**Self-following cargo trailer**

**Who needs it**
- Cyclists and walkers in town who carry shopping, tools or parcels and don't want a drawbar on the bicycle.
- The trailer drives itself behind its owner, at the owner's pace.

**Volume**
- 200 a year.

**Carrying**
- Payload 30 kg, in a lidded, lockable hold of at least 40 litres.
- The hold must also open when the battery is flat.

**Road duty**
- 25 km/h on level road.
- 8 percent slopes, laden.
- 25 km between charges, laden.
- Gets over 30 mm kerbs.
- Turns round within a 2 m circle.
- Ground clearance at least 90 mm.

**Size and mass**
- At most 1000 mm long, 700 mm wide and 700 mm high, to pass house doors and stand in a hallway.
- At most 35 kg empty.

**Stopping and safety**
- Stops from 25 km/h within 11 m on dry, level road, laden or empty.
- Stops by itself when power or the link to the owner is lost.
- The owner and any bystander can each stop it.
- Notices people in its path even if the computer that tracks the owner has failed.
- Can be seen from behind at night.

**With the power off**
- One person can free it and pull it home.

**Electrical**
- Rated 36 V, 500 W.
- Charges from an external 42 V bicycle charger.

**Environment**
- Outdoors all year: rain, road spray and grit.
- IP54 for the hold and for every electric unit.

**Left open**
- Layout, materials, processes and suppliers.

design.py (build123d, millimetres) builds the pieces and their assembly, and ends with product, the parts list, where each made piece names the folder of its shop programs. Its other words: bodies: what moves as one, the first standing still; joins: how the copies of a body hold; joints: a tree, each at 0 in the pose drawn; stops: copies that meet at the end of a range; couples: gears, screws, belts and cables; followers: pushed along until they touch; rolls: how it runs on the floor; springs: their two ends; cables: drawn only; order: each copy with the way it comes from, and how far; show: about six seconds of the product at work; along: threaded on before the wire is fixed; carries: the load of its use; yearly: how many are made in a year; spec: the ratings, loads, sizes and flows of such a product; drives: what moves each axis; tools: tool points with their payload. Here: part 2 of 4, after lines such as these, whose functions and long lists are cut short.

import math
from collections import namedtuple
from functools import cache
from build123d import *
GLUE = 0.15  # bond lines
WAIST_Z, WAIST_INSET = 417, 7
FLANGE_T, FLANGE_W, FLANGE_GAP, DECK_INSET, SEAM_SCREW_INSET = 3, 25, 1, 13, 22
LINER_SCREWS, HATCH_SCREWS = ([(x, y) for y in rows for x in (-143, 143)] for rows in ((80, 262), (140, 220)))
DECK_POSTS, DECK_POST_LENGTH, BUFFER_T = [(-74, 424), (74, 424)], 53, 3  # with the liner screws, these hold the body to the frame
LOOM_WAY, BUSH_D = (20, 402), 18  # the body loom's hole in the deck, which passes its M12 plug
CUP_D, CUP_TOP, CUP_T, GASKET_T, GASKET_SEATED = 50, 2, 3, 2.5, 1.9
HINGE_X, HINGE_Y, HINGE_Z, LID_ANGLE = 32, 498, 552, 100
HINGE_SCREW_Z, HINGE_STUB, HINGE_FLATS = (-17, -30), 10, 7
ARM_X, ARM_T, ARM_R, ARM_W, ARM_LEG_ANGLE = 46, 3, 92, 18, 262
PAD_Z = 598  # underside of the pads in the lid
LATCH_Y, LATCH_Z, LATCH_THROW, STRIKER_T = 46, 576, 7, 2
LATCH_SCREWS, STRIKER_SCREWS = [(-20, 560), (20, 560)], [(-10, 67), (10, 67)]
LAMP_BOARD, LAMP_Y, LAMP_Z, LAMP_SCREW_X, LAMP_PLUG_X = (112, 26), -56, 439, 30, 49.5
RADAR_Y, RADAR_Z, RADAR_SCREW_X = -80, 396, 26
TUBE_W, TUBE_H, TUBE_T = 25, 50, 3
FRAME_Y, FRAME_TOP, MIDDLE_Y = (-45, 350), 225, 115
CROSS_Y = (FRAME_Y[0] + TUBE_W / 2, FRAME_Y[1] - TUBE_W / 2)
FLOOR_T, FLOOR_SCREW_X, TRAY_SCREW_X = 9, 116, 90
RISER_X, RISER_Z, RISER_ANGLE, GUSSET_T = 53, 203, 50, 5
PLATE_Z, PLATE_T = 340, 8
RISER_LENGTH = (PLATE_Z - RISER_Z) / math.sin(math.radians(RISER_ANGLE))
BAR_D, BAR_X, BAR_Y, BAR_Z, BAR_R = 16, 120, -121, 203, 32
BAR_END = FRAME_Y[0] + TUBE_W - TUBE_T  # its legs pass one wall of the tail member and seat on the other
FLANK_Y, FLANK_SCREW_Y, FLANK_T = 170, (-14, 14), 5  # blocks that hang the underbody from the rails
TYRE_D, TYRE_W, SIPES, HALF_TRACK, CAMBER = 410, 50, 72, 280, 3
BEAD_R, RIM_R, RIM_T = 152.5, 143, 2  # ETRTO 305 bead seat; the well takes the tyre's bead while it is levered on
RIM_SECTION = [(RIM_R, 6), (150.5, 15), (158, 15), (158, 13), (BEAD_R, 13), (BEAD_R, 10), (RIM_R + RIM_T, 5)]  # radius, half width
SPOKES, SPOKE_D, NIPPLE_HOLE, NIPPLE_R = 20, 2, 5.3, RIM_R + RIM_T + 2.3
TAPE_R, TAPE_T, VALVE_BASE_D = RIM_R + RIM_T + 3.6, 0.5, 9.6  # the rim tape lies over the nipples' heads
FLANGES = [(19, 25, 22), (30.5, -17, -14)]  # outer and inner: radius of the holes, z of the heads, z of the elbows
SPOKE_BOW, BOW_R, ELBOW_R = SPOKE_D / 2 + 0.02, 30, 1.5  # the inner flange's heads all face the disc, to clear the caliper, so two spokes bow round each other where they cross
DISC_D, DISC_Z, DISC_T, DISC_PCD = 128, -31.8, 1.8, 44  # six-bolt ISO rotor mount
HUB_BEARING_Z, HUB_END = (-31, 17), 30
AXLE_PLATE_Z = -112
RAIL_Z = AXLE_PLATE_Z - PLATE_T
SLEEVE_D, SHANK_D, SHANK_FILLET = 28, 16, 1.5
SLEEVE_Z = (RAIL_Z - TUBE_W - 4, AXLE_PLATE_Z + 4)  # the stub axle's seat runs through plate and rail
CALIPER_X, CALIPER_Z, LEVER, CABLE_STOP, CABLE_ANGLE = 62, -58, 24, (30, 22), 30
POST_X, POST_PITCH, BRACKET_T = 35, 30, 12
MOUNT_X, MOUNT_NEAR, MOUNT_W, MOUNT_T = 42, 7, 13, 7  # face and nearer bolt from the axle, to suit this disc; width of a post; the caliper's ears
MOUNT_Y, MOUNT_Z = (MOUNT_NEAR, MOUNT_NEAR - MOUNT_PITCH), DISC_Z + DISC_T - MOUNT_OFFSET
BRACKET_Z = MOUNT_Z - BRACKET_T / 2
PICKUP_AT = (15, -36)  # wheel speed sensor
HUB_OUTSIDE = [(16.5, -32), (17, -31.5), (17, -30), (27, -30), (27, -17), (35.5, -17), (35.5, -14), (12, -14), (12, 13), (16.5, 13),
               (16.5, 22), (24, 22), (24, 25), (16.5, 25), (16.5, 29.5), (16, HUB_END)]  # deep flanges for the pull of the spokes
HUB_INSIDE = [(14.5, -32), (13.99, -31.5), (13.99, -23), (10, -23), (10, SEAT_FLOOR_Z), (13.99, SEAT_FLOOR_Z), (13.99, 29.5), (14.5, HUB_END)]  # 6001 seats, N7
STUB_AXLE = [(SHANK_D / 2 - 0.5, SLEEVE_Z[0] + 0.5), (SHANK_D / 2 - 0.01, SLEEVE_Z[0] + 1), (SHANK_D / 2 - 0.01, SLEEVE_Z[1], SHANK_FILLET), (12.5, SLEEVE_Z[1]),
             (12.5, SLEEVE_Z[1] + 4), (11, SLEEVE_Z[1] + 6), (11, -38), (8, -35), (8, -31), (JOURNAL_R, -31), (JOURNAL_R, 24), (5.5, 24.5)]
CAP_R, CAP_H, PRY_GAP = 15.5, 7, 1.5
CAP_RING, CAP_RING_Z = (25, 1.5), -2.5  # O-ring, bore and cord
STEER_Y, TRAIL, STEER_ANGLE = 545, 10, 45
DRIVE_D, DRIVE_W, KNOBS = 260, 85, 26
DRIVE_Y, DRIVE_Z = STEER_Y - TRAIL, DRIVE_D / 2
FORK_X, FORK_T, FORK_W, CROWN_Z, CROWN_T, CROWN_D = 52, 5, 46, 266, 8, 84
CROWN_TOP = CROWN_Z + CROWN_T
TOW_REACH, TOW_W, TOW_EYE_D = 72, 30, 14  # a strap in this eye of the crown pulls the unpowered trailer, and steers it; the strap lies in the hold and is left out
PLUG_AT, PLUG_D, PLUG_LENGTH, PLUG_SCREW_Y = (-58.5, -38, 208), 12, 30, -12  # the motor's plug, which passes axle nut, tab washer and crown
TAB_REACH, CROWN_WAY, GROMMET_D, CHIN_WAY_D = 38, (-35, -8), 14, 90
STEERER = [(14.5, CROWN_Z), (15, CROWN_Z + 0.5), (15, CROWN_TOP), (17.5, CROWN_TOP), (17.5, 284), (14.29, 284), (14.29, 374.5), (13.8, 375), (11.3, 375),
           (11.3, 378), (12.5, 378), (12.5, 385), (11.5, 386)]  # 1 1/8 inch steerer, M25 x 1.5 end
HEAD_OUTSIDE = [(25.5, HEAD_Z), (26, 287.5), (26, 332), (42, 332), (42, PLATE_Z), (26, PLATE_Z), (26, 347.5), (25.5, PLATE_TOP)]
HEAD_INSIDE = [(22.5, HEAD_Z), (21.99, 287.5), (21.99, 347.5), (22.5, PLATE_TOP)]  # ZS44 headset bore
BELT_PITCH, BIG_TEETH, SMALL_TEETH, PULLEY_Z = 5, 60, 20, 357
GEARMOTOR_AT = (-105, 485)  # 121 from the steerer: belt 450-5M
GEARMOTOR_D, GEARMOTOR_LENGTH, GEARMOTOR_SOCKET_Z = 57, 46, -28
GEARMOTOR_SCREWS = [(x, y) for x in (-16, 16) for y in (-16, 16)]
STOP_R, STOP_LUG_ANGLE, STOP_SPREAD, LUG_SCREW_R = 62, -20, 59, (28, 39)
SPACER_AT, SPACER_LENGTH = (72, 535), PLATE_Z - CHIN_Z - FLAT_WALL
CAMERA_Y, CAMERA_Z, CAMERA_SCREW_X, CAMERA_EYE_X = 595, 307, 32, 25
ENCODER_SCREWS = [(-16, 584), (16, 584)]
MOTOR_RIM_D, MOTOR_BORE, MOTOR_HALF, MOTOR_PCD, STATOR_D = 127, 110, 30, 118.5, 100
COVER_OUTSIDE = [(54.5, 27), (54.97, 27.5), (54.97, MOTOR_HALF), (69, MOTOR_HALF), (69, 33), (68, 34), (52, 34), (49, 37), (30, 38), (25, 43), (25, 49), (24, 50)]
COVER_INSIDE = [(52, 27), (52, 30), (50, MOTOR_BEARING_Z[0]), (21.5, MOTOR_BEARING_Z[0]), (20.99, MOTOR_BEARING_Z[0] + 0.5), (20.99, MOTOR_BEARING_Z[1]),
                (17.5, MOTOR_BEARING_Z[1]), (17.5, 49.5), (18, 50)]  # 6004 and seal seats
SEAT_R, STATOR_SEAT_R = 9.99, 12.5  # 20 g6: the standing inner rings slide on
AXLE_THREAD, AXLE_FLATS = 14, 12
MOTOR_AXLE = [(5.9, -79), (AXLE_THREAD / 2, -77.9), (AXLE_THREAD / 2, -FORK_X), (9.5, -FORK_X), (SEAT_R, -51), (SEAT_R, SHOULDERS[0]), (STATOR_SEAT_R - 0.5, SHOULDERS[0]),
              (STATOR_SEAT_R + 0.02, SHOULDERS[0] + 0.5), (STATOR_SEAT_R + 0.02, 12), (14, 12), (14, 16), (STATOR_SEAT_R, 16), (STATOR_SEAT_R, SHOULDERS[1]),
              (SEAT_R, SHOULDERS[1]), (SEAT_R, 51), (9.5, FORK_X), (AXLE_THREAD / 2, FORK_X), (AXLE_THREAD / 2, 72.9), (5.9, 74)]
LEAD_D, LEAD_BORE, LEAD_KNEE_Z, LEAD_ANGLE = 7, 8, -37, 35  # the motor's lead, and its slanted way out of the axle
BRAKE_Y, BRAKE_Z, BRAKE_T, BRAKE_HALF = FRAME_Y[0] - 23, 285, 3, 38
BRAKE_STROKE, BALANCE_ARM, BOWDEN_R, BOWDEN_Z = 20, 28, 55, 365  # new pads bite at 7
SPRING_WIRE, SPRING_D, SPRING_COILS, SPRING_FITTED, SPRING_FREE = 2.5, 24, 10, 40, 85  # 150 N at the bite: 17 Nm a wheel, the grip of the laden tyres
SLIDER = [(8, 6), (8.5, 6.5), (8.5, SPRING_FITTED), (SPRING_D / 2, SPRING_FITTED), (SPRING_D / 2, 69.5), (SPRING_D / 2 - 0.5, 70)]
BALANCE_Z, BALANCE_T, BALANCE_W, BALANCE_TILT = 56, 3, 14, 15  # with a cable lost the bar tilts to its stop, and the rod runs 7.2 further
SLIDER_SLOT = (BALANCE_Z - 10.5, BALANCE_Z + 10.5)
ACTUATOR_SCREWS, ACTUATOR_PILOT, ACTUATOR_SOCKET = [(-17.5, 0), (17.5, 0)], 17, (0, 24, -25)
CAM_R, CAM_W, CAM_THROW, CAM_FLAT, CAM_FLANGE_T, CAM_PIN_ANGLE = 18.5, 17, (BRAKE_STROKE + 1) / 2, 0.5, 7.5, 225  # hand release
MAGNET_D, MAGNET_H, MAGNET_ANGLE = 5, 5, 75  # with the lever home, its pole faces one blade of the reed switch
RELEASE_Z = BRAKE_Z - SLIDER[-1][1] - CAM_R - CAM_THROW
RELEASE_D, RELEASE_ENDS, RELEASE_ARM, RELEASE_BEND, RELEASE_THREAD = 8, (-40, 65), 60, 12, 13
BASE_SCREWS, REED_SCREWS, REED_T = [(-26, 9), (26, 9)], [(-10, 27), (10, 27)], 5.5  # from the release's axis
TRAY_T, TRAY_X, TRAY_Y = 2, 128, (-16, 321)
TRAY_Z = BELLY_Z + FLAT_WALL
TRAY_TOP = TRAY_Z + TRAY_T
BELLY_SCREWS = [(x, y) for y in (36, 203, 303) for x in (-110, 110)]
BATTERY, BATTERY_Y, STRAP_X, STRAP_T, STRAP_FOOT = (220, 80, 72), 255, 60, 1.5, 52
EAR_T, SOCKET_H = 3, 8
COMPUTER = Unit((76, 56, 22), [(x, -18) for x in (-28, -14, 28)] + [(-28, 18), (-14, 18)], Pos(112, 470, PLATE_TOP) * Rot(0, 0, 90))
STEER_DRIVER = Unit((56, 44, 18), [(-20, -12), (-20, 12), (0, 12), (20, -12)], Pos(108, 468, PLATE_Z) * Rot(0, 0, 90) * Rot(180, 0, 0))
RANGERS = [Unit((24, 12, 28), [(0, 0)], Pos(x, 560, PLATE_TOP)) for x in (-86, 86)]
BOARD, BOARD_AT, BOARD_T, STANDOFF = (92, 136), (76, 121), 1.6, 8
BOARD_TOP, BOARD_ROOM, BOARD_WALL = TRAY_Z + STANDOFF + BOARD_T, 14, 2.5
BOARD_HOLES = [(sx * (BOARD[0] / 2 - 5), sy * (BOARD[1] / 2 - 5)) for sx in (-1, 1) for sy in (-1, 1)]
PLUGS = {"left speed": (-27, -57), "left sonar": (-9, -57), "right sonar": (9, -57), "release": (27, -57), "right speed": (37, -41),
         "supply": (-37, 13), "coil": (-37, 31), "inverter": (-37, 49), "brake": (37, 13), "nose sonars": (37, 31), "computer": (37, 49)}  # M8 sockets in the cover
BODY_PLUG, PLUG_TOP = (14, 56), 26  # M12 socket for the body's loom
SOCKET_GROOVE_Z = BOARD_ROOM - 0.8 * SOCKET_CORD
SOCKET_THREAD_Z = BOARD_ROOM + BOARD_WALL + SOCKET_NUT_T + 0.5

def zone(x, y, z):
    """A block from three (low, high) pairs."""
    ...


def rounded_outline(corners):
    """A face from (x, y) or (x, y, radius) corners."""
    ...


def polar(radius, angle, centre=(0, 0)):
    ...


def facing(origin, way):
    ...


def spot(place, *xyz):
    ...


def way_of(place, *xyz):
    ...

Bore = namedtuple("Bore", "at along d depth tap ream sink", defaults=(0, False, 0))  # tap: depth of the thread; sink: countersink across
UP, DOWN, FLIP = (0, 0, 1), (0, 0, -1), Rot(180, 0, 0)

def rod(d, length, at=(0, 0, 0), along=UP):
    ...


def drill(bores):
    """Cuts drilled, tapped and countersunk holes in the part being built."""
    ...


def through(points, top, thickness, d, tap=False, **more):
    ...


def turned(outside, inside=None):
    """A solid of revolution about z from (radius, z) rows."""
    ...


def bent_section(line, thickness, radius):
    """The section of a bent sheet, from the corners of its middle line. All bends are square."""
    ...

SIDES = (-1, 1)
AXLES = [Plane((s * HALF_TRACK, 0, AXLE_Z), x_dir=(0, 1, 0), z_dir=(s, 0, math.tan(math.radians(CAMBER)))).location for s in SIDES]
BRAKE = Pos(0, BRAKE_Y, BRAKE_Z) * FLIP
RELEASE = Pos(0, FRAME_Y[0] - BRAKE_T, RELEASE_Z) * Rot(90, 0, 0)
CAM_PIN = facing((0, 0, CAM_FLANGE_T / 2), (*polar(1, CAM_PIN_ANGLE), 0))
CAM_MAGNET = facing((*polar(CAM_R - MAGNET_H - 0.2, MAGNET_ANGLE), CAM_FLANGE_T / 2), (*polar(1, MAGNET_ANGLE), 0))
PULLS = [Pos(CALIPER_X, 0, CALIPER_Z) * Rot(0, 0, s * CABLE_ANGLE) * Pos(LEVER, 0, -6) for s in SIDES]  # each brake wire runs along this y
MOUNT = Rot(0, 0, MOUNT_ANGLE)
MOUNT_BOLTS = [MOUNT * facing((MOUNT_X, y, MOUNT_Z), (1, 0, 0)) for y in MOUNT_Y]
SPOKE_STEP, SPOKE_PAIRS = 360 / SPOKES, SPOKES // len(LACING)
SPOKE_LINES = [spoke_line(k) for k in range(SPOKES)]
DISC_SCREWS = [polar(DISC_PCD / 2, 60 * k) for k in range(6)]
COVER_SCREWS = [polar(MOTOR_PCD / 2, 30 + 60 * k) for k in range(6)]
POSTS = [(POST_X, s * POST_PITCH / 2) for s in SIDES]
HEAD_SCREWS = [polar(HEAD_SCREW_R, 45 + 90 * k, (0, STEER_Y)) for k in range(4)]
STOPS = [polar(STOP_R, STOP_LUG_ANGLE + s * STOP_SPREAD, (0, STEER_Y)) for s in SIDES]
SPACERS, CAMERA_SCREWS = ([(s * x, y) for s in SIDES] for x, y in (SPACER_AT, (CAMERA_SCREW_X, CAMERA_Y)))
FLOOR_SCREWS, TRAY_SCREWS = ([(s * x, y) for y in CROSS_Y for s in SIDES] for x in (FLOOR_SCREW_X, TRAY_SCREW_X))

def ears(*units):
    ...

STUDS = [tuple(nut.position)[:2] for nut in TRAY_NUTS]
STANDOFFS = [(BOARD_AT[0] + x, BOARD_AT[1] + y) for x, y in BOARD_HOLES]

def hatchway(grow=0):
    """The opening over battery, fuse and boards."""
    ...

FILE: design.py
def double_d(d, flats):
    return (Face(Wire.make_circle(d / 2)) & Face.make_rect(flats, 2 * d)).faces()[0]


STRIKER_LINE = [(LATCH_Y + 9, LATCH_Z - 8), (LATCH_Y + 9, PAD_Z - 1), (STRIKER_SCREWS[0][1] + 7, PAD_Z - 1)]


def make_striker():
    with BuildPart() as striker:
        extrude(Plane.YZ * bent_section(STRIKER_LINE, STRIKER_T, STRIKER_T), 19, both=True)
        with BuildSketch(Plane.XZ):
            add(rounded_outline([(s * x, z) for s in SIDES for x, z in [(19, PAD_Z + 1), (19, PAD_Z - 8), (9, PAD_Z - 11), (9, LATCH_Z - 6), (7, LATCH_Z - 8)][::s]]))
            with Locations((0, LATCH_Z + 0.9)):
                RectangleRounded(11, 8, 1, mode=Mode.SUBTRACT)
        extrude(amount=-100, mode=Mode.INTERSECT)
        drill(through(STRIKER_SCREWS, PAD_Z, STRIKER_T, 4.5))
    return striker.part


def make_lamp_housing():
    height = 2 * (LAMP_Z - WAIST_Z - FLANGE_T)
    with BuildPart() as housing:
        with BuildSketch(Plane.XY.offset(-9)):
            RectangleRounded(LAMP_BOARD[0] + 10, height, 4)
        extrude(amount=21)
        with BuildSketch(Plane.XY.offset(-6.5)):
            RectangleRounded(LAMP_BOARD[0] + 5, height - 5, 2)
        extrude(amount=20, mode=Mode.SUBTRACT)
        add([rod(7, 7, (s * LAMP_SCREW_X, 0, 0), DOWN) for s in SIDES])
        with Locations((LAMP_BOARD[0] / 2 + 4, 0, 7)):  # open notch for the plug
            Box(6, 10, 12, mode=Mode.SUBTRACT)
        drill(through([(-LAMP_SCREW_X, 0), (LAMP_SCREW_X, 0)], 0, 9, 2.3))
    return housing.part


def circuit_board(size, holes):
    with BuildPart() as board:
        with BuildSketch():
            RectangleRounded(*size, 2)
            with Locations(*holes):
                Circle(1.6, mode=Mode.SUBTRACT)
        extrude(amount=BOARD_T)
    return board.part


def make_lamp_board():
    return circuit_board(LAMP_BOARD, [(-LAMP_SCREW_X, 0), (LAMP_SCREW_X, 0)])


def make_safety_board():
    return circuit_board(BOARD, BOARD_HOLES)


def make_board_cover():  # its posts clamp the board, and its rim squeezes the gasket to 2
    rim, top = TRAY_TOP + 2 - BOARD_TOP, BOARD_ROOM + BOARD_WALL
    with BuildPart() as cover:
        for grow, height, mode in ((1 + BOARD_WALL, top, Mode.ADD), (1, BOARD_ROOM, Mode.SUBTRACT)):
            with BuildSketch(Plane.XY.offset(rim)):
                RectangleRounded(BOARD[0] + 2 * grow, BOARD[1] + 2 * grow, 2 + grow)
            extrude(amount=height - rim, mode=mode)
        add([rod(7, BOARD_ROOM, (x, y, 0)) for x, y in BOARD_HOLES])
        drill(through(BOARD_HOLES, top, top, 3.4) + through(PLUGS.values(), top, BOARD_WALL, 10.3) + through([BODY_PLUG], top, BOARD_WALL, 14.3))
    return cover.part


def make_board_gasket():
    with BuildPart() as gasket:
        with BuildSketch():
            RectangleRounded(BOARD[0] + 9, BOARD[1] + 9, 6.5)
            RectangleRounded(*BOARD, 2, mode=Mode.SUBTRACT)
        extrude(amount=3)
    return gasket.part


# ---------------------------------------------------------------- frame
def box_tube(width, height, ends, slants=(0, 0)):
    """Box section along x, whose end cuts lean by slants over its height."""
    with BuildPart(mode=Mode.PRIVATE) as tube:
        with BuildSketch(Plane.YZ):
            Rectangle(width, height)
            Rectangle(width - 2 * TUBE_T, height - 2 * TUBE_T, mode=Mode.SUBTRACT)
        extrude(amount=500, both=True)
        for end, slant, keep in zip(ends, slants, (Keep.TOP, Keep.BOTTOM)):
            split(bisect_by=Plane((end, 0, 0), z_dir=(1, 0, -math.tan(math.radians(slant)))), keep=keep)
    return tube.part


RAIL_BORES = [*through([(0, 0)], TUBE_W / 2, TUBE_W, SLEEVE_D), *through(POSTS, TUBE_W / 2, TUBE_W, 12),  # ways for sleeve and key
              *[Bore((FLANK_Y + y, s * TUBE_H / 2, 0), (0, -s, 0), 7, 6) for s in SIDES for y in FLANK_SCREW_Y]]  # in both edges: one rail serves either side


def make_rail():
    with BuildPart() as rail:
        add(box_tube(TUBE_H, TUBE_W, FRAME_Y))
        drill(RAIL_BORES)
    return rail.part


def between_rails(z):
    inner = spot(AXLES[1], 0, 0, RAIL_Z - TUBE_W)
    half = inner.X - (z - inner.Z) * math.tan(math.radians(CAMBER))
    return -half, half


FRONT_MEMBER_BORES = [*[Bore((s * FLOOR_SCREW_X, 0, TUBE_H / 2), DOWN, 9, 6) for s in SIDES], *[Bore((s * TRAY_SCREW_X, 0, -TUBE_H / 2), UP, 7, 6) for s in SIDES]]
TAIL_MEMBER_BORES = [*FRONT_MEMBER_BORES,
                     *[Bore((s * BAR_X, k * TUBE_W / 2, BAR_Z - FRAME_TOP + TUBE_H / 2), (0, -k, 0), d, 6) for s in SIDES for k, d in ((-1, BAR_D + 0.5), (1, 9))],
                     *[Bore((x, -TUBE_W / 2, RELEASE_Z + z - FRAME_TOP + TUBE_H / 2), (0, 1, 0), d, depth)
                       for points, d, depth in ((BASE_SCREWS, 9, 6), ([(0, 0)], RELEASE_D + 0.2, TUBE_W + 3)) for x, z in points]]
MIDDLE_MEMBER_BORES = [Bore((0, 0, -TUBE_W / 2), UP, 4, 6)]  # vent
RISER_BORES = [Bore((RISER_LENGTH / 3, 0, -TUBE_W / 2), UP, 4, 6)]  # vent


def cross_member(height, bores):
    with BuildPart() as member:
        add(box_tube(TUBE_W, height, between_rails(FRAME_TOP - height / 2), (CAMBER, -CAMBER)))
        drill(bores)
    return member.part


def make_tail_member():
    return cross_member(TUBE_H, TAIL_MEMBER_BORES)


def make_middle_member():
    return cross_member(TUBE_W, MIDDLE_MEMBER_BORES)


def make_front_member():
    return cross_member(TUBE_H, FRONT_MEMBER_BORES)


def make_riser():
    with BuildPart() as riser:
        add(box_tube(TUBE_W, TUBE_W, (0, RISER_LENGTH), (RISER_ANGLE, RISER_ANGLE - 90)))
        drill(RISER_BORES)
    return riser.part


def make_gusset():
    slope = math.radians(RISER_ANGLE)
    corner = (FRAME_Y[1] + RISER_LENGTH * math.cos(slope) + TUBE_W / 2 / math.sin(slope), PLATE_Z)
    with BuildPart() as gusset:
        with BuildSketch():
            add(rounded_outline([corner, polar(42, RISER_ANGLE + 180, corner), (STEER_Y + 25, PLATE_Z - 8, 3), (STEER_Y + 25, PLATE_Z)]))
        extrude(amount=GUSSET_T)
    return gusset.part


NOSE_PLATE_BORES = [bore for points, d in ((STOPS, 6), (ENCODER_SCREWS, 3), ([tuple(e.position)[:2] for e in ears(COMPUTER, STEER_DRIVER, *RANGERS)], 4))
                    for bore in through(points, PLATE_T, PLATE_T, d, tap=True)] + through(HEAD_SCREWS + DECK_POSTS, PLATE_T, PLATE_T, 6.6)
BELT_ANGLE = math.degrees(math.atan2(STEER_Y - GEARMOTOR_AT[1], -GEARMOTOR_AT[0]))


def make_nose_plate():
    with BuildPart() as plate:
        with BuildSketch():
            add(rounded_outline([(s * x, y, 12) for s in SIDES for x, y in [(142, 412), (142, 522), (104, 576), (50, 605)][::s]]))
            with Locations((0, STEER_Y)):
                Circle(26.2, mode=Mode.SUBTRACT)
            with Locations((0, 452)):
                RectangleRounded(50, 26, 10, mode=Mode.SUBTRACT)
            with Locations(*SPACERS, *CAMERA_SCREWS):
                Circle(2.9, mode=Mode.SUBTRACT)
            with Locations(GEARMOTOR_AT):  # slots tension the belt
                SlotCenterToCenter(5, 16, rotation=BELT_ANGLE, mode=Mode.SUBTRACT)
                with Locations(*GEARMOTOR_SCREWS):
                    SlotCenterToCenter(5, 5.8, rotation=BELT_ANGLE, mode=Mode.SUBTRACT)
        extrude(amount=PLATE_T)
        drill(NOSE_PLATE_BORES)
    return plate.part


AXLE_PLATE_BORES = through([PICKUP_AT], PLATE_T, PLATE_T, 8, tap=True)


def make_axle_plate():
    with BuildPart() as plate:
        with BuildSketch():
            add(rounded_outline([(x, y, 6) for x, y in [(-30, 24), (-30, -30), (4, -47), (26, -47), (80, -30), (80, 24)]]))
            Circle(SLEEVE_D / 2 + 0.2, mode=Mode.SUBTRACT)
            with Locations(*POSTS):
                Circle(3.3, mode=Mode.SUBTRACT)
        extrude(amount=PLATE_T)
        drill(AXLE_PLATE_BORES)
    return plate.part


AXLE_SLEEVE = (SLEEVE_D, 0, SLEEVE_Z[1] - SLEEVE_Z[0], 0.5)
AXLE_SLEEVE_BORES = through([(0, 0)], AXLE_SLEEVE[2], AXLE_SLEEVE[2], SHANK_D, ream=True, sink=SHANK_D + 2 * SHANK_FILLET)


def make_axle_sleeve():
    with BuildPart() as seat:
        add(sleeve(*AXLE_SLEEVE))
        drill(AXLE_SLEEVE_BORES)
    return seat.part


TAIL_BAR_BORES = [Bore((s * BAR_X, BAR_END, 0), (0, -1, 0), 8, 24, 20) for s in SIDES]


def make_tail_bar():
    with BuildPart() as bar:
        with BuildLine() as line:
            FilletPolyline((-BAR_X, BAR_END), (-BAR_X, BAR_Y), (BAR_X, BAR_Y), (BAR_X, BAR_END), radius=BAR_R)
        with BuildSketch(Plane((-BAR_X, BAR_END, 0), z_dir=(0, -1, 0))):
            Circle(BAR_D / 2)
        sweep(path=line.wire())
        drill(TAIL_BAR_BORES)
    return bar.part


LOAD_FLOOR_BORES = through(FLOOR_SCREWS, FLOOR_T, FLOOR_T, 6.6, sink=13.5)


def make_load_floor():
    with BuildPart() as floor:
        with BuildSketch():
            add(rounded_outline([(s * x, y, r) for s in SIDES for x, y, r in [(98, 12, 8), (98, FRAME_Y[0] - 6, 4), (160, FRAME_Y[0] - 6, 30), (160, FRAME_Y[1], 20)][::s]]))
            add(hatchway(), mode=Mode.SUBTRACT)
            with Locations(*LINER_SCREWS, *HATCH_SCREWS):
                Circle(3.8, mode=Mode.SUBTRACT)
            with Locations((LOOM_WAY[0], CROSS_Y[1])):  # the body's loom drops into this channel
                Rectangle(20, 60, mode=Mode.SUBTRACT)
        extrude(amount=FLOOR_T)
        drill(LOAD_FLOOR_BORES)
    return floor.part


def hat(ends, walls, low, high):
    return [(ends[0], high), (walls[0], high), (walls[0], low), (walls[1], low), (walls[1], high), (ends[1], high)]


TRAY_LINE = hat(FRAME_Y, TRAY_Y, TRAY_Z + TRAY_T / 2, FRAME_TOP - TUBE_H - TRAY_T / 2)


def make_tray():
    with BuildPart() as tray:
        extrude(Plane.YZ * bent_section(TRAY_LINE, TRAY_T, TRAY_T), TRAY_X, both=True)
        with BuildSketch():
            for points, d in ((TRAY_SCREWS, 6), (STUDS, 4), (STANDOFFS, 4.2), (BELLY_SCREWS, 6.4)):
                with Locations(*points):
                    Circle(d / 2)
        extrude(amount=FRAME_TOP, mode=Mode.SUBTRACT)
    return tray.part


STRAP_LINE = hat((-STRAP_FOOT - 7, 0), (-BATTERY[1] / 2 - 1, -20), BATTERY[2] + 2 + STRAP_T / 2, STRAP_T / 2)[:4]


def make_battery_strap():
    with BuildPart() as strap:
        extrude(Plane.YZ * bent_section(STRAP_LINE, STRAP_T, STRAP_T), 12, both=True)
        drill(through([(0, -STRAP_FOOT)], STRAP_T, STRAP_T, 5))
    return strap.part


def make_battery_pad():
    with BuildPart() as pad:
        with BuildSketch():
            RectangleRounded(BATTERY[0] - 10, BATTERY[1] - 10, 6)
        extrude(amount=3)  # the straps squeeze it to 2
    return pad.part


# ---------------------------------------------------------------- spoked wheels and brakes
def nipple_bore(line):
    """It follows its spoke in the wheel's plane; the nipple's ball seat takes the lean toward the flange."""
    seat, way = line[-1].normalized() * (RIM_R + RIM_T), (Vector(line[0].X, line[0].Y) - line[-1]).normalized()
    return Bore(seat - way * 3.5, way, NIPPLE_HOLE, 7)


RIM_BORES = [*[nipple_bore(line) for line in SPOKE_LINES], Bore((*polar(BEAD_R - 4, -SPOKE_STEP / 2), 0), (*polar(-1, -SPOKE_STEP / 2), 0), 8.5, 7)]


def make_rim():  # the hoop's ends are butt-welded; the weld is left out
    with BuildPart() as rim:
        with BuildSketch(Plane.XZ):
            add(rounded_outline([(r, s * z) for s in SIDES for r, z in RIM_SECTION[::s]]))
        revolve(axis=Axis.Z)
        drill(RIM_BORES)
    return rim.part


HUB_BORES = [*[Bore((*polar(FLANGES[k % 2][0], k * SPOKE_STEP), max(FLANGES[k % 2][1:])), DOWN, 2.5, 4) for k in range(SPOKES)],
             *[Bore((x, y, DISC_Z + DISC_T), UP, 5, 18, 12) for x, y in DISC_SCREWS]]


def make_hub():
    with BuildPart() as hub:
        add(turned(HUB_OUTSIDE, HUB_INSIDE))
        drill(HUB_BORES)
    return hub.part


def sleeve(d, bore, length, edge=0):
    with BuildPart() as part:
        with BuildSketch():
            Circle(d / 2)
            if bore:
                Circle(bore / 2, mode=Mode.SUBTRACT)
        extrude(amount=length)
        if edge:
            chamfer(part.edges().filter_by(GeomType.CIRCLE).group_by(SortBy.RADIUS)[-1], edge)
    return part.part


BEARING_SPACER = (16, 12.2, HUB_BEARING_Z[1] - HUB_BEARING_Z[0] - 8, 0.3)  # outside, bore, length, chamfer
CALIPER_POST = (14, 6.5, BRACKET_Z - AXLE_PLATE_Z, 0.3)


def make_bearing_spacer():
    return sleeve(*BEARING_SPACER)


def make_caliper_post():
    return sleeve(*CALIPER_POST)


CALIPER_BRACKET_BORES = [*through(POSTS, BRACKET_T, BRACKET_T, 6, tap=True), *[Bore(bolt.position - Vector(0, 0, BRACKET_Z), -way_of(bolt), 6, 18, 15.5) for bolt in MOUNT_BOLTS]]


def make_caliper_bracket():  # it passes between the disc's screws and the caliper's body
    def corner(back, y, radius):
        return *tuple(spot(MOUNT, MOUNT_X - back, y, 0))[:2], radius

    (near, far), w = MOUNT_Y, MOUNT_W / 2
    with BuildPart() as bracket:
        with BuildSketch():
            add(rounded_outline([corner(12, near - w, 2), corner(12, near + w, 2), corner(0, near + w, 1), corner(0, near - 20, 4), (POST_X + 7.5, -17, 6),
                                 corner(9, far + w + 1, 4), corner(0, far + w + 1, 1), corner(0, far - w, 1), corner(23, far - w, 4), (POST_X - 9, -19, 6), (POST_X - 5.5, 0, 20)]))
        extrude(amount=BRACKET_T)
        drill(CALIPER_BRACKET_BORES)
    return bracket.part


CAP_FOOT = HUB_BEARING_Z[1] + 8 - HUB_END  # it stops on the bearing's outer ring, which leaves a square groove for a blade under the brim
CAP_PLUG = [(13.4, CAP_FOOT), (13.93, CAP_FOOT + 0.5), (13.93, PRY_GAP), (CAP_R, PRY_GAP), (CAP_R, PRY_GAP + 0.8)]
CAP_INSIDE = [(11, CAP_FOOT), (11, 2), (0, 2)]
CAP_GROOVE = (12.75, (CAP_RING_Z - 1, CAP_RING_Z + 1))  # radius, ends: the O-ring is squeezed by 17 percent


def make_hub_cap():
    with BuildPart() as cap:
        with BuildSketch(Plane.XZ):
            with BuildLine():
                Polyline((0, CAP_H), *CAP_INSIDE[::-1], *CAP_PLUG)
                TangentArc((0, CAP_H), CAP_PLUG[-1], tangent=(1, 0))
            make_face()
        revolve(axis=Axis.Z)
        add(turned(*[[(r, z) for z in CAP_GROOVE[1]] for r in (CAP_R, CAP_GROOVE[0])]), mode=Mode.SUBTRACT)
    return cap.part


STUB_AXLE_BORES = [Bore((0, 0, STUB_AXLE[end][1]), way, 8, 21, 17) for end, way in ((-1, DOWN), (0, UP))]


def make_stub_axle():
    with BuildPart() as axle:
        add(turned(STUB_AXLE))
        drill(STUB_AXLE_BORES)
    return axle.part


def make_brake_disc():
    with BuildPart() as disc:
        with BuildSketch() as sketch:
            Circle(DISC_D / 2)
            Circle(DISC_D / 2 - 14, mode=Mode.SUBTRACT)
            Circle(DISC_PCD / 2 + 6)
            with PolarLocations(0, 6):
                SlotArc(Edge.make_three_point_arc(polar(23, 0), polar(39, 24), polar(54, 38)), 7)
            fillet([v for v in sketch.vertices() if len([e for e in sketch.edges() if v in e.vertices()]) > 1], 2)
            Circle(17.15, mode=Mode.SUBTRACT)
            with Locations(*DISC_SCREWS):
                Circle(2.65, mode=Mode.SUBTRACT)
            for row, inset in enumerate((5, 9)):
                with PolarLocations(DISC_D / 2 - inset, 18, start_angle=10 * row):
                    Circle(2.25, mode=Mode.SUBTRACT)
        extrude(amount=DISC_T)
    return disc.part


BRAKE_BASE_LINE = [(FRAME_Y[0] - BRAKE_T / 2, RELEASE_Z - 11), (FRAME_Y[0] - BRAKE_T / 2, BRAKE_Z + BRAKE_T / 2), (BRAKE_Y - 17, BRAKE_Z + BRAKE_T / 2)]


def base_holes(place, points, d, tap=0):
    return [Bore(spot(place, x, y, 0), -way_of(place), d, tap + BRAKE_T, tap) for x, y in points]


BRAKE_BASE_BORES = base_holes(BRAKE, [(s * BALANCE_ARM, 0) for s in SIDES], 6, tap=6) + base_holes(RELEASE, REED_SCREWS, 3, tap=5)


def make_brake_base():
    with BuildPart() as base:
        extrude(Plane.YZ * bent_section(BRAKE_BASE_LINE, BRAKE_T, BRAKE_T + 1), BRAKE_HALF, both=True)
        drill(base_holes(BRAKE, [(0, 0)], ACTUATOR_PILOT + 0.4) + base_holes(BRAKE, ACTUATOR_SCREWS, 4.5))
        drill(base_holes(RELEASE, [(0, 0)], RELEASE_D + 0.4) + base_holes(RELEASE, BASE_SCREWS, 6.6))
        drill(BRAKE_BASE_BORES)
    return base.part

def make_release_cam():  # half a turn lifts the slider, and the spring then keeps it on the flat
    with BuildPart() as cam:
        with BuildSketch():
            Circle(CAM_R)
            x, y = BASE_SCREWS[1]
            RectangleRounded(x + 4, 2 * (y - 5), 2, align=(Align.MIN, Align.CENTER))  # this finger stops on the heads of the base's screws
        extrude(amount=CAM_FLANGE_T)
        with BuildSketch(Plane.XY.offset(CAM_FLANGE_T)):
            with Locations((0, -CAM_THROW)):
                Circle(CAM_R)
            with Locations((0, -CAM_THROW - CAM_R)):
                Rectangle(CAM_R, 2 * CAM_FLAT, mode=Mode.SUBTRACT)
        extrude(amount=CAM_W)
        drill([Bore((0, 0, CAM_FLANGE_T + CAM_W), DOWN, RELEASE_D + 0.2, CAM_FLANGE_T + CAM_W, sink=RELEASE_D + 2)])
        add([CAM_PIN * rod(3, 50, (0, 0, -25)), CAM_MAGNET * rod(MAGNET_D + GLUE, MAGNET_H + 2)], mode=Mode.SUBTRACT)
    return cam.part


RELEASE_LEVER_BORES = [Bore(spot(CAM_PIN, 0, 0, RELEASE_D / 2), -way_of(CAM_PIN), 3, RELEASE_D + 2)]


def make_release_lever():  # it lies under the tail bar
    with BuildPart() as lever:
        with BuildLine(Plane.XZ) as line:
            FilletPolyline((0, RELEASE_ENDS[0]), (0, RELEASE_ENDS[1]), (RELEASE_ARM, RELEASE_ENDS[1]), radius=RELEASE_BEND)
        with BuildSketch(Plane.XY.offset(RELEASE_ENDS[0])):
            Circle(RELEASE_D / 2)
        sweep(path=line.line)
        drill(RELEASE_LEVER_BORES)
    return lever.part


BRAKE_SLIDER_BORES = [Bore((0, 0, SLIDER[0][1]), UP, 6, 15, 12), Bore((0, -BALANCE_T / 2, BALANCE_Z), (0, -1, 0), 5, 16, 13)]


def make_brake_slider():
    with BuildPart() as slider:
        add(turned(SLIDER))
        add(zone((-20, 20), (-BALANCE_T / 2, 20), SLIDER_SLOT), mode=Mode.SUBTRACT)
        drill(BRAKE_SLIDER_BORES)
    return slider.part


def make_brake_spring():
    return sleeve(SPRING_D, SPRING_D - 2 * SPRING_WIRE, SPRING_FITTED)


def make_balance_bar():
    with BuildPart() as bar:
        with BuildSketch():
            SlotCenterToCenter(2 * BALANCE_ARM, BALANCE_W)
            with GridLocations(BALANCE_ARM, 0, 3, 1):
                Circle(3.1, mode=Mode.SUBTRACT)
        extrude(amount=BALANCE_T)
    return bar.part


# ---------------------------------------------------------------- steering and hub motor
FORK_LEG_BORES = through([(-TRAIL - TAB_REACH, DRIVE_Z), (PLUG_SCREW_Y, PLUG_AT[2])], FORK_T, FORK_T, 5, tap=True)


def make_fork_leg():
    front, foot, top = FORK_W / 2, DRIVE_Z - 22, CROWN_TOP
    with BuildPart() as leg:
        with BuildSketch():
            add(rounded_outline([(front, top), (front, foot, 20), (-50, foot, 12), (-68, 124, 10), (-63, 178, 6), (-48, 178, 6), (-42, 158, 6), (-front, 158, 8), (-front, top)]))
            with Locations((-TRAIL, DRIVE_Z)):
                add(double_d(AXLE_THREAD + 0.2, AXLE_FLATS + 0.2), mode=Mode.SUBTRACT)
                Rectangle(AXLE_FLATS + 0.2, 30, align=(Align.CENTER, Align.MAX), mode=Mode.SUBTRACT)
        extrude(amount=FORK_T)
        drill(FORK_LEG_BORES)
    return leg.part


def make_fork_crown():
    with BuildPart() as crown:
        with BuildSketch():
            Rectangle(2 * FORK_X, FORK_W)
            Circle(CROWN_D / 2)
            SlotCenterPoint((0, TOW_REACH / 2), (0, TOW_REACH), TOW_W)
            with Locations((0, TOW_REACH)):
                Circle(TOW_EYE_D / 2, mode=Mode.SUBTRACT)
            Circle(15.15, mode=Mode.SUBTRACT)
            with Locations(CROWN_WAY):
                Circle(GROMMET_D / 2, mode=Mode.SUBTRACT)
        extrude(amount=CROWN_T)
    return crown.part


def make_tab_washer():
    with BuildPart() as washer:
        with BuildSketch():
            with Locations((-TAB_REACH / 2, 0)):
                SlotCenterToCenter(TAB_REACH, 26)
            add(double_d(AXLE_THREAD + 0.2, AXLE_FLATS + 0.2), mode=Mode.SUBTRACT)
            with Locations((-TAB_REACH, 0)):
                Circle(2.75, mode=Mode.SUBTRACT)
        extrude(amount=3)
    return washer.part


KEY_W, KEY_L, KEY_DEPTH = 6, 18, 3.5  # DIN 6885 A
STEER_KEY, MOTOR_KEY = (14.29 - KEY_DEPTH, 0, 363), (STATOR_SEAT_R - KEY_DEPTH, 0, -1)  # middle of the keyway's floor


def make_key():
    with BuildPart() as key:
        with BuildSketch(Plane.YZ):
            SlotOverall(KEY_L, KEY_W, rotation=90)
        extrude(amount=KEY_W)
    return key.part


STEERER_INSIDE = [(7, STEERER[0][1]), (7, STEERER[-1][1])]


def make_steerer():
    with BuildPart() as steerer:
        add(turned(STEERER, STEERER_INSIDE))
        add(Pos(STEER_KEY) * make_key(), mode=Mode.SUBTRACT)
    return steerer.part


HEAD_TUBE_BORES = through([(x, y - STEER_Y) for x, y in HEAD_SCREWS], PLATE_Z, 8, 6, tap=True)


def make_head_tube():
    with BuildPart() as tube:
        add(turned(HEAD_OUTSIDE, HEAD_INSIDE))
        drill(HEAD_TUBE_BORES)
    return tube.part


CHIN_POST = (12, 0, SPACER_LENGTH, 0.3)
CHIN_POST_BORES = [Bore((0, 0, 0), UP, 5, 14, 11), Bore((0, 0, SPACER_LENGTH), DOWN, 5, 14, 11)]


def make_chin_post():
    with BuildPart() as post:
        add(sleeve(*CHIN_POST))
        drill(CHIN_POST_BORES)
    return post.part


DECK_POST = (20, 0, DECK_POST_LENGTH, 0.3)
DECK_POST_BORES = [Bore((0, 0, 0), UP, 6, 20, 16), Bore((0, 0, DECK_POST_LENGTH), DOWN, 6, 20, 16)]


def make_deck_post():
    with BuildPart() as post:
        add(sleeve(*DECK_POST))
        drill(DECK_POST_BORES)
    return post.part


def make_stop_lug():
    with BuildPart() as lug:
        with BuildSketch():
            SlotCenterPoint(((LUG_SCREW_R[0] + STOP_R + 2) / 2, 0), (STOP_R + 2, 0), 12)
            with Locations(*[(r, 0) for r in LUG_SCREW_R]):
                Circle(2.15, mode=Mode.SUBTRACT)
        extrude(amount=3)
    return lug.part


MOTOR_RIM_OUTSIDE, MOTOR_RIM_INSIDE = ([(d / 2 + e, -MOTOR_HALF), (d / 2, 0.4 - MOTOR_HALF), (d / 2, MOTOR_HALF - 0.4), (d / 2 + e, MOTOR_HALF)]
                                       for d, e in ((MOTOR_RIM_D, -0.4), (MOTOR_BORE, 0.4)))
MOTOR_RIM_BORES = [Bore((x, y, s * MOTOR_HALF), (0, 0, -s), 4, 13, 10) for s in SIDES for x, y in COVER_SCREWS]
MOTOR_COVER_BORES = through(COVER_SCREWS, MOTOR_HALF + 4, 0, 4.5)
LEAD_WAY = Pos(0, 0, LEAD_KNEE_Z) * Rot(-LEAD_ANGLE, 0, 0)
LEAD_RUN = STATOR_SEAT_R / math.sin(math.radians(LEAD_ANGLE))  # from the knee to the axle's surface
MOTOR_AXLE_BORES = [Bore((0, 0, MOTOR_AXLE[0][1]), UP, LEAD_BORE, LEAD_KNEE_Z + 1.5 - MOTOR_AXLE[0][1])]


def make_motor_rim():
    with BuildPart() as rim:
        add(turned(MOTOR_RIM_OUTSIDE, MOTOR_RIM_INSIDE))
        drill(MOTOR_RIM_BORES)
    return rim.part


def make_motor_cover():
    with BuildPart() as cover:
        add(turned(COVER_OUTSIDE, COVER_INSIDE))
        drill(MOTOR_COVER_BORES)
    return cover.part


def make_motor_axle():
    with BuildPart() as axle:
        add(turned(MOTOR_AXLE))
        with Locations(*[(sx * (AXLE_FLATS / 2 + 5), 0, sz * (FORK_X + 15)) for sx in SIDES for sz in SIDES]):
            Box(10, 20, 30, mode=Mode.SUBTRACT)
        add(Pos(MOTOR_KEY) * make_key(), mode=Mode.SUBTRACT)
        drill(MOTOR_AXLE_BORES)
        add(LEAD_WAY * rod(LEAD_BORE, 2 * LEAD_RUN), mode=Mode.SUBTRACT)
    return axle.part


# ---------------------------------------------------------------- standard parts
ACROSS_FLATS = {4: 7, 5: 8, 8: 13, 14: 21}


def hexagon(flats, low, high):
    return Solid.extrude(Pos(0, 0, low) * rounded_outline([polar(flats / math.sqrt(3), 60 * k) for k in range(6)]), (0, 0, high - low))


def shank(d, length):
    tip = min(0.12 * d, 0.6)
    return [(d / 2 - tip, -length), (d / 2, tip - length)]


@cache
def button_screw(d, length):
    head, height, key = {2.9: (5.5, 2.4, 2), 3: (5.7, 1.65, 2), 4: (7.6, 2.2, 2.5), 5: (9.5, 2.75, 3), 6: (10.5, 3.3, 4), 8: (14, 4.4, 5)}[d]
    with BuildPart() as screw:
        with BuildSketch(Plane.XZ):
            with BuildLine():
                Polyline((0.24 * head, height), (0, height), (0, -length), *shank(d, length), (d / 2, 0), (head / 2, 0), (head / 2, 0.15 * height))
                RadiusArc((0.24 * head, height), (head / 2, 0.15 * height), 0.6 * head)
            make_face()
        revolve(axis=Axis.Z)
        add(hexagon(key, 0.4 * height, height), mode=Mode.SUBTRACT)
    return screw.part


def cap_screw(d, length):
    head = {6: 10, 8: 13}[d]
    with BuildPart() as screw:
        add(turned([*shank(d, length), (d / 2, 0), (head / 2, 0), (head / 2, 0.9 * d), (0.45 * head, d)]))
        add(hexagon(d / 2 + 2, 0.45 * d, d), mode=Mode.SUBTRACT)
    return screw.part


def make_floor_screw():
    with BuildPart() as screw:
        add(turned([*shank(6, 20), (3, -3.72), (6.72, 0)]))
        add(hexagon(4, -2.5, 0), mode=Mode.SUBTRACT)
    return screw.part


def make_set_screw():
    with BuildPart() as screw:
        add(turned([*shank(4, 8), (2, 0)]))
        add(hexagon(2, -2.3, 0), mode=Mode.SUBTRACT)
    return screw.part


def nut(d, height, collar=0):
    with BuildPart() as part:
        add(hexagon(ACROSS_FLATS[d], 0, height))
        if collar:
            add(turned([(0.47 * ACROSS_FLATS[d], height), (0.4 * ACROSS_FLATS[d], collar)]))
        Hole(d / 2)
    return part.part


def inner_ring(d, bore, width):
    return revolved([(d / 2, 0), (d / 2, width)], [(bore / 2 + 0.4, 0), (bore / 2, 0.4), (bore / 2, width - 0.4), (bore / 2 + 0.4, width)])


def motor_bearing():
    with BuildPart() as inner:
        add(inner_ring(27, 20, 12))
        with Locations((0, 0, 6)):
            Torus(15.5, 3.2, mode=Mode.SUBTRACT)
    with BuildPart() as outer:
        add(sleeve(42, 27.5, 12, 0.3))
        with Locations((0, 0, 6)):
            Torus(15.5, 3.15)
    return inner.part, outer.part


def make_dome_nut():
    with BuildPart() as part:
        add(hexagon(ACROSS_FLATS[AXLE_THREAD], 0, 11.2))
        add(turned([(9.95, 11.2), (9.95, 28, 9.7)]))
        add(rod(AXLE_THREAD, 16.8), mode=Mode.SUBTRACT)
    return part.part


def o_ring(bore, cord):
    with BuildPart() as part:
        Torus((bore + cord) / 2, cord / 2)
    return part.part


def revolved(outside, inside=None):
    with BuildPart() as part:
        add(turned(outside, inside))
    return part.part


# ---------------------------------------------------------------- bought units
def make_tyre():
    middle, r = (TYRE_D - TYRE_W) / 2, TYRE_W / 2
    with BuildPart() as pitch:  # one pitch of the tread
        with BuildSketch(Plane.XZ):
            with Locations(Pos(middle, 0) * Rot(0, 0, 180)):
                Circle(r)
            Rectangle(2 * 158.2, 60, mode=Mode.SUBTRACT)
            add(rounded_outline([(BEAD_R - 0.4, -13), (162, -13), (162, 13), (BEAD_R - 0.4, 13)]))  # wire beads, shut in between the flanges of the rim
            Rectangle(2 * middle, 20.5, mode=Mode.SUBTRACT)
            with Locations((middle, 0)):
                Circle(r - 3, mode=Mode.SUBTRACT)
                with PolarLocations(r, 4, start_angle=-36, angular_range=96):
                    Rectangle(2, 1.4, mode=Mode.SUBTRACT)
        revolve(axis=Axis.Z, revolution_arc=360 / SIPES)
        with BuildSketch(Plane.XZ.rotated((0, 0, 2))):
            with Locations((middle, 0)):
                Polygon((0, 0), polar(70, -60), polar(70, 60), align=None)
                Circle(r - 0.7, mode=Mode.SUBTRACT)
        revolve(axis=Axis.Z, revolution_arc=0.45, mode=Mode.SUBTRACT)
    ends = pitch.faces().filter_by(GeomType.PLANE).sort_by(SortBy.AREA)[-2:]
    with BuildPart() as tyre:
        add(Solid(Shell([f.moved(Rot(0, 0, 360 * k / SIPES)) for f in pitch.faces() if f not in ends for k in range(SIPES)])).fix(), clean=False)
    return tyre.part


def make_drive_tyre():
    middle, r, step = (DRIVE_D - DRIVE_W) / 2, DRIVE_W / 2, 360 / KNOBS
    bore, bead = MOTOR_RIM_D / 2 - 1.5, MOTOR_HALF + 1.5  # stretched onto the knurled rim, and squeezed between the covers
    with BuildPart() as tyre:
        with BuildSketch(Plane.XZ):
            with Locations(Pos(middle, 0) * Rot(0, 0, 180)):
                Circle(r - 5)
            Rectangle(2 * 69.3, 100, mode=Mode.SUBTRACT)
            add(rounded_outline([(bore, -bead), (middle, -bead), (middle, bead), (bore, bead)]))
        revolve(axis=Axis.Z)
        knobs = []
        for row in range(-3, 4):
            with BuildSketch(Plane.XZ, mode=Mode.PRIVATE) as block:
                with BuildLine():
                    crown = CenterArc((middle, 0), r, 28 * row - 9, 18)
                    Polyline(crown @ 0, *[polar(r - 7, 28 * row + a, (middle, 0)) for a in (-9, 9)], crown @ 1)
                make_face()
            knob = Solid.revolve(block.sketch.face(), 0.5 * step, Axis.Z)
            knobs += [knob.rotate(Axis.Z, -90 + step * (k - 0.3 + row % 2 / 2)) for k in range(KNOBS)]
        add(knobs)
    return tyre.part


def spoke(points):
    head, corner = points[:2]
    with BuildPart() as part:
        with BuildLine() as line:
            FilletPolyline(*points, radius=[ELBOW_R, BOW_R][:len(points) - 2])
        with BuildSketch(Plane(head)):
            Circle(SPOKE_D / 2)
        sweep(path=line.line)
        add(rod(4, 1.2, head, head - corner))
    return part.part


def make_nipple():
    with BuildPart() as nipple:
        Sphere(3.5)
        split(bisect_by=Plane.XY.offset(0.5), keep=Keep.BOTTOM)
        add(rod(3.8, 13, along=DOWN))
        add(rod(SPOKE_D, 20, (0, 0, -15)), mode=Mode.SUBTRACT)
    return nipple.part


def grommet(hole, bore, wall):
    """z = 0 is the face that it is pushed into."""
    r = hole / 2
    return revolved([(r - 0.4, -wall - 2), (r + 0.6, -wall), (r + 0.15, -wall), (r + 0.15, 0), (r + 1.5, 0), (r + 1.5, 1.5, 1)], [(bore / 2, -wall - 2), (bore / 2, 1.5)])


def board_socket(d):
    """Its nut draws the rim of the flange up to the cover, which squeezes the O-ring inside that rim by a fifth."""
    r = d / 2 + 1
    return revolved([(r, 0), (r, SOCKET_GROOVE_Z - 2), (r + 2.7, SOCKET_GROOVE_Z - 2), (r + 2.7, BOARD_ROOM), (r + 2, BOARD_ROOM), (r + 2, SOCKET_GROOVE_Z),
                     (r, SOCKET_GROOVE_Z), (r, SOCKET_THREAD_Z), (d / 2, SOCKET_THREAD_Z + 1), (d / 2, PLUG_TOP)])


def make_motor_plug():
    (x, y, z), r = PLUG_AT, PLUG_D / 2
    with BuildPart() as plug:
        add(Pos(PLUG_AT) * turned([(4.5, -PLUG_LENGTH / 2), (r, -9), (r, -0.5), (r - 0.5, 0), (r, 0.5), (r, 9), (4.5, PLUG_LENGTH / 2)]))
        add(zone((x - 1.5, x + 1.5), (y, PLUG_SCREW_Y + 7), (z - 7, z + 7)))
        drill([Bore((x - 1.5, PLUG_SCREW_Y, z), (1, 0, 0), 5.5, 3)])
    return plug.part


def make_valve():  # it is part of the inner tube
    r, foot = VALVE_BASE_D / 2, RIM_R + RIM_T - TAPE_R - TAPE_T
    return revolved([(7, foot - 1), (7, foot), (r, foot), (r, 0), (4.4, 0), (4.4, 4), (3.8, 6), (3.8, 32), (4.8, 32), (4.8, 44, 2)])


def make_rim_tape():  # its edges stick to the flanks of the rim's well
    (seat_r, seat_z), (floor_r, floor_z) = RIM_SECTION[-2:]
    low, high = ((r, floor_z + (seat_z - floor_z) * (r - floor_r) / (seat_r - floor_r)) for r in (TAPE_R, seat_r - TAPE_T))
    half = [low, high, (high[0] + 0.7 * TAPE_T, high[1] - 0.7 * TAPE_T), (TAPE_R + TAPE_T, low[1] - 0.4 * TAPE_T)]
    with BuildPart() as tape:
        with BuildSketch(Plane.XZ):
            add(rounded_outline([(r, s * z) for s in SIDES for r, z in half[::s]]))
        revolve(axis=Axis.Z)
        add(rod(VALVE_BASE_D + 0.4, TYRE_D / 2, along=(*polar(1, -SPOKE_STEP / 2), 0)), mode=Mode.SUBTRACT)
    return tape.part


@cache
def make_right_caliper():
    with BuildPart() as caliper:
        with BuildSketch(Plane.XY.offset(CALIPER_Z)):
            add(rounded_outline([(x, s * y, r) for s in SIDES for x, y, r in [(44, 14, 4), (53, 23, 4), (66, 23, 4), (69, 14, 2), (78, 13, 4)][::s]]))
        extrude(amount=38)
        fillet(caliper.edges().group_by(Axis.Z)[-1], 3)
        add(rod(20, 3, (CALIPER_X - 4, 0, CALIPER_Z + 37)))  # pad adjuster
        add(Pos(CALIPER_X - 4, 0) * hexagon(5, CALIPER_Z + 37, 0), mode=Mode.SUBTRACT)
        add(rod(DISC_D + 4, DISC_T + 0.8, (0, 0, DISC_Z - 0.4)), mode=Mode.SUBTRACT)
        add([PULLS[1] * zone((-14, 5), (8, CABLE_STOP[0]), (2.5, 6)), PULLS[1] * zone((-5, 5), CABLE_STOP[::-1], (-5, 6)),
             MOUNT * zone((MOUNT_X, MOUNT_X + MOUNT_T), (MOUNT_Y[1] - MOUNT_W / 2, MOUNT_Y[0] + MOUNT_W / 2), (BRACKET_Z, BRACKET_Z + BRACKET_T))])
        drill([Bore(bolt.position, way_of(bolt), 7.5, MOUNT_T) for bolt in MOUNT_BOLTS])  # room to centre it on the disc
        drill([Bore((CALIPER_X, 0, CALIPER_Z), UP, 8.1, 10), Bore(spot(PULLS[1], 0, CABLE_STOP[0], 0), way_of(PULLS[1], 0, -1, 0), 6, 9)])
    return caliper.part


def make_left_caliper():
    with BuildPart() as caliper:
        mirror(make_right_caliper(), Plane.XZ)
    return caliper.part


def make_caliper_lever():
    with BuildPart() as lever:
        with BuildSketch(Plane.XY.offset(-8)):
            SlotCenterPoint((LEVER / 2, 0), (LEVER, 0), 10)
        extrude(amount=4)
        add(turned([(6, -8), (6, 0), (4, 0), (4, 9)]))
    return lever.part


def make_actuator():
    with BuildPart() as case:
        with BuildSketch(Plane.XY.offset(-BRAKE_T)):
            RectangleRounded(44, 32, 5)
        extrude(amount=-88)
        _, y, z = ACTUATOR_SOCKET
        add([rod(ACTUATOR_PILOT, 2 * BRAKE_T, (0, 0, -BRAKE_T)), zone((-8, 8), (0, y + 6), (z - 20, z)), Pos(ACTUATOR_SOCKET) * socket()])
        drill([*[Bore((x, y, -BRAKE_T), DOWN, 4, 12, 10) for x, y in ACTUATOR_SCREWS], Bore((0, 0, BRAKE_T), DOWN, 10.1, 23 + BRAKE_STROKE)])
    return case.part


def make_release_switch():
    with BuildPart() as switch:
        with BuildSketch():
            with Locations((0, REED_SCREWS[0][1])):
                RectangleRounded(28, 12, 2)
            with Locations(*REED_SCREWS):
                Circle(1.7, mode=Mode.SUBTRACT)
        extrude(amount=REED_T)
    return switch.part


def make_stator():
    with BuildPart() as stator:
        with BuildSketch():
            Circle(STATOR_D / 2)
            Circle(29, mode=Mode.SUBTRACT)
            with PolarLocations(0, 27, start_angle=180 / 27):
                add(rounded_outline([(r, s * w) for s in SIDES for r, w in [(34, 1.9), (48, 3.5), (48, 1), (51, 1)][::s]]), mode=Mode.SUBTRACT)
        extrude(amount=20, both=True)
        add(turned([(18, -12), (18, -3), (29, -3), (29, 3), (18, 3), (18, 12)], [(STATOR_SEAT_R, -12), (STATOR_SEAT_R, 12)]))
        add([rod(6, 24, (*polar(24, a), -3), DOWN) for a in (220, 320)])  # posts of the Hall board
        add(zone((0, STATOR_SEAT_R + 2.8), (-KEY_W / 2, KEY_W / 2), (-12, 12)), mode=Mode.SUBTRACT)
    return stator.part


def make_winding():
    with BuildPart() as winding:
        with BuildSketch(Plane.YZ.offset(35), mode=Mode.PRIVATE) as turn:
            RectangleRounded(7.6, 50, 3)
            Rectangle(4.3, 40, mode=Mode.SUBTRACT)
        coil = Solid.extrude(turn.sketch.face(), (12, 0, 0))
        add([coil.rotate(Axis.Z, 360 * k / 27) for k in range(27)])
        add(turned([(39, -26), (39, -24)], [(36.5, -26), (36.5, -24)]))
    return winding.part


def make_hall_board():
    with BuildPart() as board:
        with BuildSketch(Plane.XY.offset(-27)):
            Circle(49.5)
            Circle(19, mode=Mode.SUBTRACT)
            Polygon((0, 0), polar(200, 205), polar(200, 335), align=None, mode=Mode.INTERSECT)
        extrude(amount=-BOARD_T)
        with Locations((0, 0, -24)), PolarLocations(48.3, 3, start_angle=230, angular_range=120):
            Box(1.5, 4, 6)
    return board.part


def make_magnet_ring():
    with BuildPart() as rotor:
        with BuildSketch():
            Circle(MOTOR_BORE / 2 - 0.04)
            Circle(STATOR_D / 2 + 0.5, mode=Mode.SUBTRACT)
            with PolarLocations(STATOR_D / 2, 30):
                Rectangle(5, 1.5, mode=Mode.SUBTRACT)
        extrude(amount=22, both=True)
    return rotor.part


def tip_radius(teeth):
    return teeth * BELT_PITCH / math.tau - 0.57  # HTD 5M


def toothed(teeth, low, high):
    with BuildPart(mode=Mode.PRIVATE) as part:
        with BuildSketch(Plane.XY.offset(low)):
            Circle(tip_radius(teeth))
            with PolarLocations(tip_radius(teeth) - 0.6, teeth):
                Circle(1.55, mode=Mode.SUBTRACT)
        extrude(amount=high - low)
    return part.part


def make_big_pulley():
    with BuildPart() as pulley:
        add([toothed(BIG_TEETH, 0, 19), rod(38, 6, along=DOWN)])
        add([rod(28.6, 30, (0, 0, -8)), zone((0, 17.1), (-KEY_W / 2, KEY_W / 2), (-8, 22))], mode=Mode.SUBTRACT)
        drill([Bore((*polar(r, STOP_LUG_ANGLE), 19), DOWN, 4, 13, 11) for r in LUG_SCREW_R])
    return pulley.part


def make_small_pulley():
    with BuildPart() as pulley:
        add([toothed(SMALL_TEETH, 1, 18), rod(36, 1), rod(36, 1, (0, 0, 18)), rod(24, 9, (0, 0, 19))])
        add([rod(10, 28) & zone((-6, 4.02), (-6, 6), (0, 28)), rod(4, 13, (0, 0, 23.5), (1, 0, 0))], mode=Mode.SUBTRACT)
    return pulley.part


def make_belt():
    span = math.hypot(GEARMOTOR_AT[0], STEER_Y - GEARMOTOR_AT[1])
    wrap = 90 + math.degrees(math.asin((tip_radius(BIG_TEETH) - tip_radius(SMALL_TEETH)) / span))
    with BuildPart() as belt:  # the band without its teeth
        for back, mode in ((1.8, Mode.ADD), (0, Mode.SUBTRACT)):
            big, small = tip_radius(BIG_TEETH) + back, tip_radius(SMALL_TEETH) + back
            with BuildSketch():
                with BuildLine():
                    near = CenterArc((0, 0), big, -wrap, 2 * wrap)
                    far = CenterArc((-span, 0), small, wrap, 360 - 2 * wrap)
                    Line(near @ 1, far @ 0)
                    Line(far @ 1, near @ 0)
                make_face()
            extrude(amount=15, dir=UP, mode=mode)
    return belt.part


def make_gearmotor():
    with BuildPart() as motor:
        add(turned([(GEARMOTOR_D / 2, -GEARMOTOR_LENGTH, 3), (GEARMOTOR_D / 2, 0, 0.5)]))
        add(facing((0, 0.5 - GEARMOTOR_D / 2, GEARMOTOR_SOCKET_Z), (0, -1, 0)) * socket())
        drill([Bore((x, y, 0), DOWN, 5, 12, 10) for x, y in GEARMOTOR_SCREWS] + [Bore((0, 0, 0), DOWN, 10.1, 30)])
    return motor.part


def make_gearmotor_shaft():
    with BuildPart() as shaft:
        add(turned([(5, -30), (5, 44.5), (4.5, 45)]))
        add(zone((4, 6), (-5, 5), (16, 46)), mode=Mode.SUBTRACT)
    return shaft.part


def make_steerer_nut():
    with BuildPart() as part:
        with BuildSketch():
            Circle(19)
            Circle(12.5, mode=Mode.SUBTRACT)
            with PolarLocations(19, 4, start_angle=45):
                Rectangle(4, 5, mode=Mode.SUBTRACT)
        extrude(amount=9)
    return part.part


def make_encoder_head():
    with BuildPart() as head:
        add([zone((-20, 20), (577, 590), (0, 2)), zone((-11, 11), (577, 590), (2, 6))])
        drill(through(ENCODER_SCREWS, 2, 2, 3.4))
    return head.part


def socket():
    """A keyed socket with its plug in it."""
    return zone((-5, 5), (-4, 4), (0, SOCKET_H)).fuse(zone((-1.5, 1.5), (4, 5.5), (0, SOCKET_H - 2)))


def boxed(unit, fins=0):
    length, width, height = unit.size
    with BuildPart() as box:
        with BuildSketch():
            RectangleRounded(length, width, 3)
        extrude(amount=height)
        with BuildSketch():
            SlotCenterToCenter(length + 14, 11)
            with GridLocations(length + 14, 0, 2, 1):
                Circle(2.25, mode=Mode.SUBTRACT)
        extrude(amount=EAR_T)
        if fins:
            with Locations((0, 0, height + 2)), GridLocations(0, 4, 1, fins):
                Box(length - 8, 1.5, 4)
        add([Pos(x, y, height) * socket() for x, y in unit.sockets])
    return box.part


BATTERY_SOCKETS = (-32, -11, 2, 30)  # minus, plus, control, charge


def make_battery():
    with BuildPart() as battery:
        Box(*BATTERY, align=(Align.CENTER, Align.CENTER, Align.MIN))
        fillet(battery.edges(), 4)
        with Locations(*[(s * STRAP_X + k * 14.3, 0, BATTERY[2]) for s in SIDES for k in SIDES]):
            Box(4, BATTERY[1] - 16, 5)  # ribs beside the straps
        add([facing((x, -BATTERY[1] / 2, 58), (0, -1, 0)) * socket() for x in BATTERY_SOCKETS])
    return battery.part


def make_camera():
    with BuildPart() as camera:
        with BuildSketch(Plane.XZ.offset(12)):
            RectangleRounded(88, 26, 5)
        extrude(amount=-19)
        add([rod(13, 2, (s * CAMERA_EYE_X, 7, 0), (0, 1, 0)) for s in SIDES])
        drill([Bore((s * CAMERA_SCREW_X, 0, 13), DOWN, 5, 11, 9) for s in SIDES])
    return camera.part


def make_radar():
    with BuildPart() as radar:
        add([zone((-20, 20), (0, 9), (-11, 11)), zone((-31, 31), (0, 2), (-5, 5))])
        drill([Bore((s * RADAR_SCREW_X, 0, 0), (0, 1, 0), 3.2, 3) for s in SIDES])
    return radar.part


def panel_unit(d, depth, *front):
    """A threaded unit for a hole in a panel, whose face is z = 0."""
    return revolved([(d / 2 - 1, -depth), (d / 2, 1 - depth), (d / 2, GASKET_SEATED), (d / 2 + 3, GASKET_SEATED), (d / 2 + 3, 4, 1), *front])


def panel_nut(d, wall=3, height=4):
    with BuildPart() as part:
        add(hexagon(d + 2 * wall, -height, 0))
        add(rod(d, height, along=DOWN), mode=Mode.SUBTRACT)
    return part.part


def make_hinge_leaf():
    with BuildPart() as leaf:
        add([rod(12, 20, (-10, 0, 0), (1, 0, 0)), zone((-10, 10), (-1.5, 1.5), (-37, -4))])
        drill([Bore((-10, 0, 0), (1, 0, 0), 6, 20), *[Bore((0, -1.5, z), (0, 1, 0), 4.5, 3) for z in HINGE_SCREW_Z]])
    return leaf.part


def make_hinge_shaft():
    seat = ARM_X - HINGE_X
    with BuildPart() as shaft:
        add(turned([(4.5, -11.5), (4.5, -10), (3, -10), (3, 10), (6, 10), (6, seat)]))
        extrude(Pos(0, 0, seat) * double_d(HINGE_STUB, HINGE_FLATS), ARM_T - 0.2, dir=UP)
        drill([Bore((0, 0, seat + ARM_T), DOWN, 4, 10, 9)])
    return shaft.part
